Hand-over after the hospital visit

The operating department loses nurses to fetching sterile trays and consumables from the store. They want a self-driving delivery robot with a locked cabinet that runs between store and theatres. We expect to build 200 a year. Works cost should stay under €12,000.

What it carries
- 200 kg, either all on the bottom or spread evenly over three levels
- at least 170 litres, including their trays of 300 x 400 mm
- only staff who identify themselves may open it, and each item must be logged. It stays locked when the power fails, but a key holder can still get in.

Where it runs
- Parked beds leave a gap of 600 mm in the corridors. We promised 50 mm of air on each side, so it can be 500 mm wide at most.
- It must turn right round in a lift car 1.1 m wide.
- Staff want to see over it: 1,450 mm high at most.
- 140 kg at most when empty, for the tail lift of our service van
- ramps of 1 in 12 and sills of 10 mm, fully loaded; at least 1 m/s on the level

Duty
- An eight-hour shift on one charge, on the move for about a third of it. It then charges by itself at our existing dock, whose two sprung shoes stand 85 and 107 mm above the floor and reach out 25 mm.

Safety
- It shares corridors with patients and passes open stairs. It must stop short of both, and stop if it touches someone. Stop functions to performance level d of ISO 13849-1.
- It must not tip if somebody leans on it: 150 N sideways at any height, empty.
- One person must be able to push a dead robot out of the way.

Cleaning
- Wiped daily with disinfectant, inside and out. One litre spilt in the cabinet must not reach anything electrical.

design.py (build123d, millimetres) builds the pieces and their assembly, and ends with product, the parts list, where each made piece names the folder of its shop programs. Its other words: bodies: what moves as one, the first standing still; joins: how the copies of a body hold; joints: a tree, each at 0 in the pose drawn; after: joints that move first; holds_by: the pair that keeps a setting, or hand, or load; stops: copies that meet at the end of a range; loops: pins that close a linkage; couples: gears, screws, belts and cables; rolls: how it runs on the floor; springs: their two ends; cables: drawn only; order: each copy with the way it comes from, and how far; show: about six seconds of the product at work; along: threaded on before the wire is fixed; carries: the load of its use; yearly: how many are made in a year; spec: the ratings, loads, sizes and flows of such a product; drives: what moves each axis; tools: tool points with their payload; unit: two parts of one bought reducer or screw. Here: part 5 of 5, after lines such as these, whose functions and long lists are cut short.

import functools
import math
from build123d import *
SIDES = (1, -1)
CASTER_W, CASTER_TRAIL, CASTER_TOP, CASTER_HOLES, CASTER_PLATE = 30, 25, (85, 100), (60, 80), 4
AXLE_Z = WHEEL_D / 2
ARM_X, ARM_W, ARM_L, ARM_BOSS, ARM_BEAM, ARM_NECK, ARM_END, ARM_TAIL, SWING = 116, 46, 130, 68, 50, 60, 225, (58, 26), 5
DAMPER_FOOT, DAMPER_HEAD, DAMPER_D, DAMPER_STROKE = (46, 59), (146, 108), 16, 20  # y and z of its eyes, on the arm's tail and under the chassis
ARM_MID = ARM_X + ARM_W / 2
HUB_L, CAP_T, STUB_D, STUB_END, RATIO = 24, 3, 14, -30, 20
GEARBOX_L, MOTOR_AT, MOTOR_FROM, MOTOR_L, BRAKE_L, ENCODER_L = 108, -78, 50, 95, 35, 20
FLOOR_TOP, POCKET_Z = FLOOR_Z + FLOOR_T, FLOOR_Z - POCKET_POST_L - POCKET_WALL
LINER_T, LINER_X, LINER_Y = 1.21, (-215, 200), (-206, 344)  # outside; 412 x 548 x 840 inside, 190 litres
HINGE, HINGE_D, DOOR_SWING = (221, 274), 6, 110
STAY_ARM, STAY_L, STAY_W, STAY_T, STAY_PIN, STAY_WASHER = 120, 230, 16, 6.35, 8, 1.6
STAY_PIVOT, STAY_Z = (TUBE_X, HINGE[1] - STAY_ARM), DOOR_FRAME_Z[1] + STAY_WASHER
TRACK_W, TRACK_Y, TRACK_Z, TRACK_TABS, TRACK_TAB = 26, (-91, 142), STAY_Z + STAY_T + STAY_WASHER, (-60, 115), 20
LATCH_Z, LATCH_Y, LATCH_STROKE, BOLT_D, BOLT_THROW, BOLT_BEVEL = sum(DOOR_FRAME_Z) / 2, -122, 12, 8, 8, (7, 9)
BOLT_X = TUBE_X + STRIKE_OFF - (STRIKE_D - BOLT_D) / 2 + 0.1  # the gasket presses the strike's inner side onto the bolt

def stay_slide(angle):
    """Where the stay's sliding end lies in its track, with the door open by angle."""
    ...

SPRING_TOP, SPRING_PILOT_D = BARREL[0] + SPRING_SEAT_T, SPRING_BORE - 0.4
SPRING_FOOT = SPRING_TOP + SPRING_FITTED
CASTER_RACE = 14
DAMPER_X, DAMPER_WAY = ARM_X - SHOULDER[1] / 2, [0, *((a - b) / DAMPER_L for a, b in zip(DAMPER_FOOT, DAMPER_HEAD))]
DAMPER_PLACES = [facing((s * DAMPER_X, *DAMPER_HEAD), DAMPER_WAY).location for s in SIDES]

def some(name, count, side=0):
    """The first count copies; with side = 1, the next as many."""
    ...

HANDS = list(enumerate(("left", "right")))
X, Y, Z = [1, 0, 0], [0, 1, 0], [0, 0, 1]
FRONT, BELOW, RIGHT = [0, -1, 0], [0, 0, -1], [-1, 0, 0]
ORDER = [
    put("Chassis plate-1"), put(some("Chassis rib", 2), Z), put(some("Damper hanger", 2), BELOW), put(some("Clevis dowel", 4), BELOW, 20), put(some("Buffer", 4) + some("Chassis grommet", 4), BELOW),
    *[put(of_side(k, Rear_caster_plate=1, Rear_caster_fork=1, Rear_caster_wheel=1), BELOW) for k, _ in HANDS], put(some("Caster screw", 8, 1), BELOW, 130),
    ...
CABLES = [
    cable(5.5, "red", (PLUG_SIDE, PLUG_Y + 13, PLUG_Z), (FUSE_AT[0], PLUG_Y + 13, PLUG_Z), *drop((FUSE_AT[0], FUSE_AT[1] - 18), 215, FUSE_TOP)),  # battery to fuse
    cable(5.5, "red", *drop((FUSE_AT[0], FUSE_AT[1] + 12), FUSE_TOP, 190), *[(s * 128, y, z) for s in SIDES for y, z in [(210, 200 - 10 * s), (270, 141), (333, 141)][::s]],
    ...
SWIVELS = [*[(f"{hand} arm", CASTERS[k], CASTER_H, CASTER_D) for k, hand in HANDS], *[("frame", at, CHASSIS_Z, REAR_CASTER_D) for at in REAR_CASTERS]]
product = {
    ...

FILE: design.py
    "joints": [
        *[joint for (k, hand), s in zip(HANDS, SIDES) for joint in (
            {"name": f"{hand} suspension", "type": "hinge", "on": "frame", "moves": f"{hand} arm", "at": [s * ARM_MID, -ARM_L, AXLE_Z], "axis": X, "range": [-SWING, SWING]},
            {"name": f"{hand} wheel", "type": "hinge", "on": f"{hand} arm", "moves": f"{hand} wheel", "at": [s * ARM_MID, 0, AXLE_Z], "axis": X},
            {"name": f"{hand} rotor", "type": "hinge", "on": f"{hand} arm", "moves": f"{hand} rotor", "at": [s * (ARM_X + MOTOR_AT), -MOTOR_FROM, AXLE_Z], "axis": Y},
            {"name": f"{hand} damper eye", "type": "hinge", "on": "frame", "moves": f"{hand} damper", "at": [s * DAMPER_X, *DAMPER_HEAD], "axis": X},
            {"name": f"{hand} damper", "type": "slide", "on": f"{hand} damper", "moves": f"{hand} damper rod", "at": [s * DAMPER_X, *DAMPER_HEAD], "axis": DAMPER_WAY})],
        *[joint for k, (on, (x, y), height, d) in enumerate(SWIVELS, 1) for joint in (
            {"name": f"caster swivel {k}", "type": "hinge", "on": on, "moves": f"caster fork {k}", "at": [x, y, height - CASTER_RACE], "axis": Z},
            {"name": f"caster roll {k}", "type": "hinge", "on": f"caster fork {k}", "moves": f"caster wheel {k}", "at": [x, y + CASTER_TRAIL, d / 2], "axis": X})],
        {"name": "latch", "type": "slide", "on": "frame", "moves": "bolt", "at": [BOLT_X, LATCH_Y, LATCH_Z], "axis": FRONT, "range": [0, LATCH_STROKE]},
        {"name": "door", "type": "hinge", "on": "frame", "moves": "door", "at": [*HINGE, LATCH_Z], "axis": Z, "range": [0, DOOR_SWING], "after": {"latch": LATCH_STROKE}, "holds_by": ["Stay friction washer-1", "Stay link-1"]},
        {"name": "stay", "type": "hinge", "on": "door", "moves": "stay", "at": [*STAY_PIVOT, STAY_Z + STAY_T / 2], "axis": Z},
    ],
    "loops": [{"type": "slot", "between": ["frame", "stay"], "at": [*stay_slide(0), TRACK_Z + STAY_T / 2], "axis": Z, "along": Y},
              *[{"between": [f"{hand} damper rod", f"{hand} arm"], "at": [s * DAMPER_X, *DAMPER_FOOT], "axis": X} for (_, hand), s in zip(HANDS, SIDES)]],
    "springs": [{"copy": f"Damper spring-{k + 1}", "from": [f"{hand} damper", list((DAMPER_PLACES[k] * Pos(0, 0, SPRING_TOP)).position)],
                 "to": [f"{hand} damper rod", list((DAMPER_PLACES[k] * Pos(0, 0, SPRING_FOOT)).position)]} for k, hand in HANDS],
    "stops": [*[{"joint": f"{hand} suspension", "at": s * SWING, "between": [f"{name}-{k + 1}", f"Buffer-{2 * k + n}"]} for k, hand in HANDS for n, s, name in ((1, 1, "Swing arm"), (2, -1, "Caster beam"))],
              {"joint": "door", "at": DOOR_SWING, "between": ["Stay bush-2", "Stay track-1"]}, *[{"joint": "latch", "at": at, "between": ["Latch bolt-1", "Latch-1"]} for at in (0, LATCH_STROKE)]],
    "couples": [{"follows": f"{hand} rotor", "drive": f"{hand} wheel", "ratio": s * RATIO, "between": [f"Gearbox input-{k + 1}", f"Gearbox output-{k + 1}"], "unit": True} for (k, hand), s in zip(HANDS, SIDES)],
    # 0.8 Nm x 20 x 0.88 is 14 Nm; the drive's 30 A give 1.8 Nm at the motor and 31 at the wheel, for a sill; 3000 rpm / 20 on a 150 wheel is 1.18 m/s
    "drives": [*[{"joint": f"{hand} wheel", "by": [f"Motor-{k + 1}", f"Motor rotor-{k + 1}"], "rated": 14, "peak": 31, "speed": 900, "brake": True} for k, hand in HANDS],
               {"joint": "latch", "by": ["Latch-1", "Latch bolt-1"], "rated": 50, "peak": 80, "speed": 24}],
    "rolls": {"along": FRONT, "wheels": [*[[f"{hand} wheel", f"Tyre-{k + 1}"] for k, hand in HANDS], *[[f"caster roll {k}", copy] for k, copy in enumerate(some("Caster wheel", 2) + some("Rear caster wheel", 2), 1)]]},
    "tools": [{"on": "Cabinet floor-1", "at": [0, sum(LINER_Y) / 2, FLOOR_TOP], "payload_kg": 200}],
    "carries": [{"on": copies, "newtons": 654} for copies in (["Liner floor-1", "Hatch lid-1"], some("Shelf", 2), some("Shelf", 2, 1))],  # 200 kg, a third on each level
    "cables": CABLES,
    "order": ORDER,
    "show": [{"light": True, "seconds": 0.3}, {"move": {"roll": 700}, "seconds": 2}, {"move": {"latch": LATCH_STROKE}, "seconds": 0.5}, {"move": {"door": 105}, "seconds": 1.3},
             {"move": {"door": 0}, "seconds": 1.1}, {"move": {"latch": 0}, "seconds": 0.5},
             {"move": {"roll": 660, **{f"caster swivel {k}": 180 for k in range(1, 5)}}, "seconds": 0.6}, {"move": {"roll": 0}, "seconds": 1.5}],
    "spec": {"grams": 115000, "volts": 25.6, "run_hours": 8, "loads": [{"joint": "door", "newtons": 100}, {"on": "Cabinet floor-1", "newtons": 1962, "way": BELOW}]},  # all 200 kg may stand on the floor
}
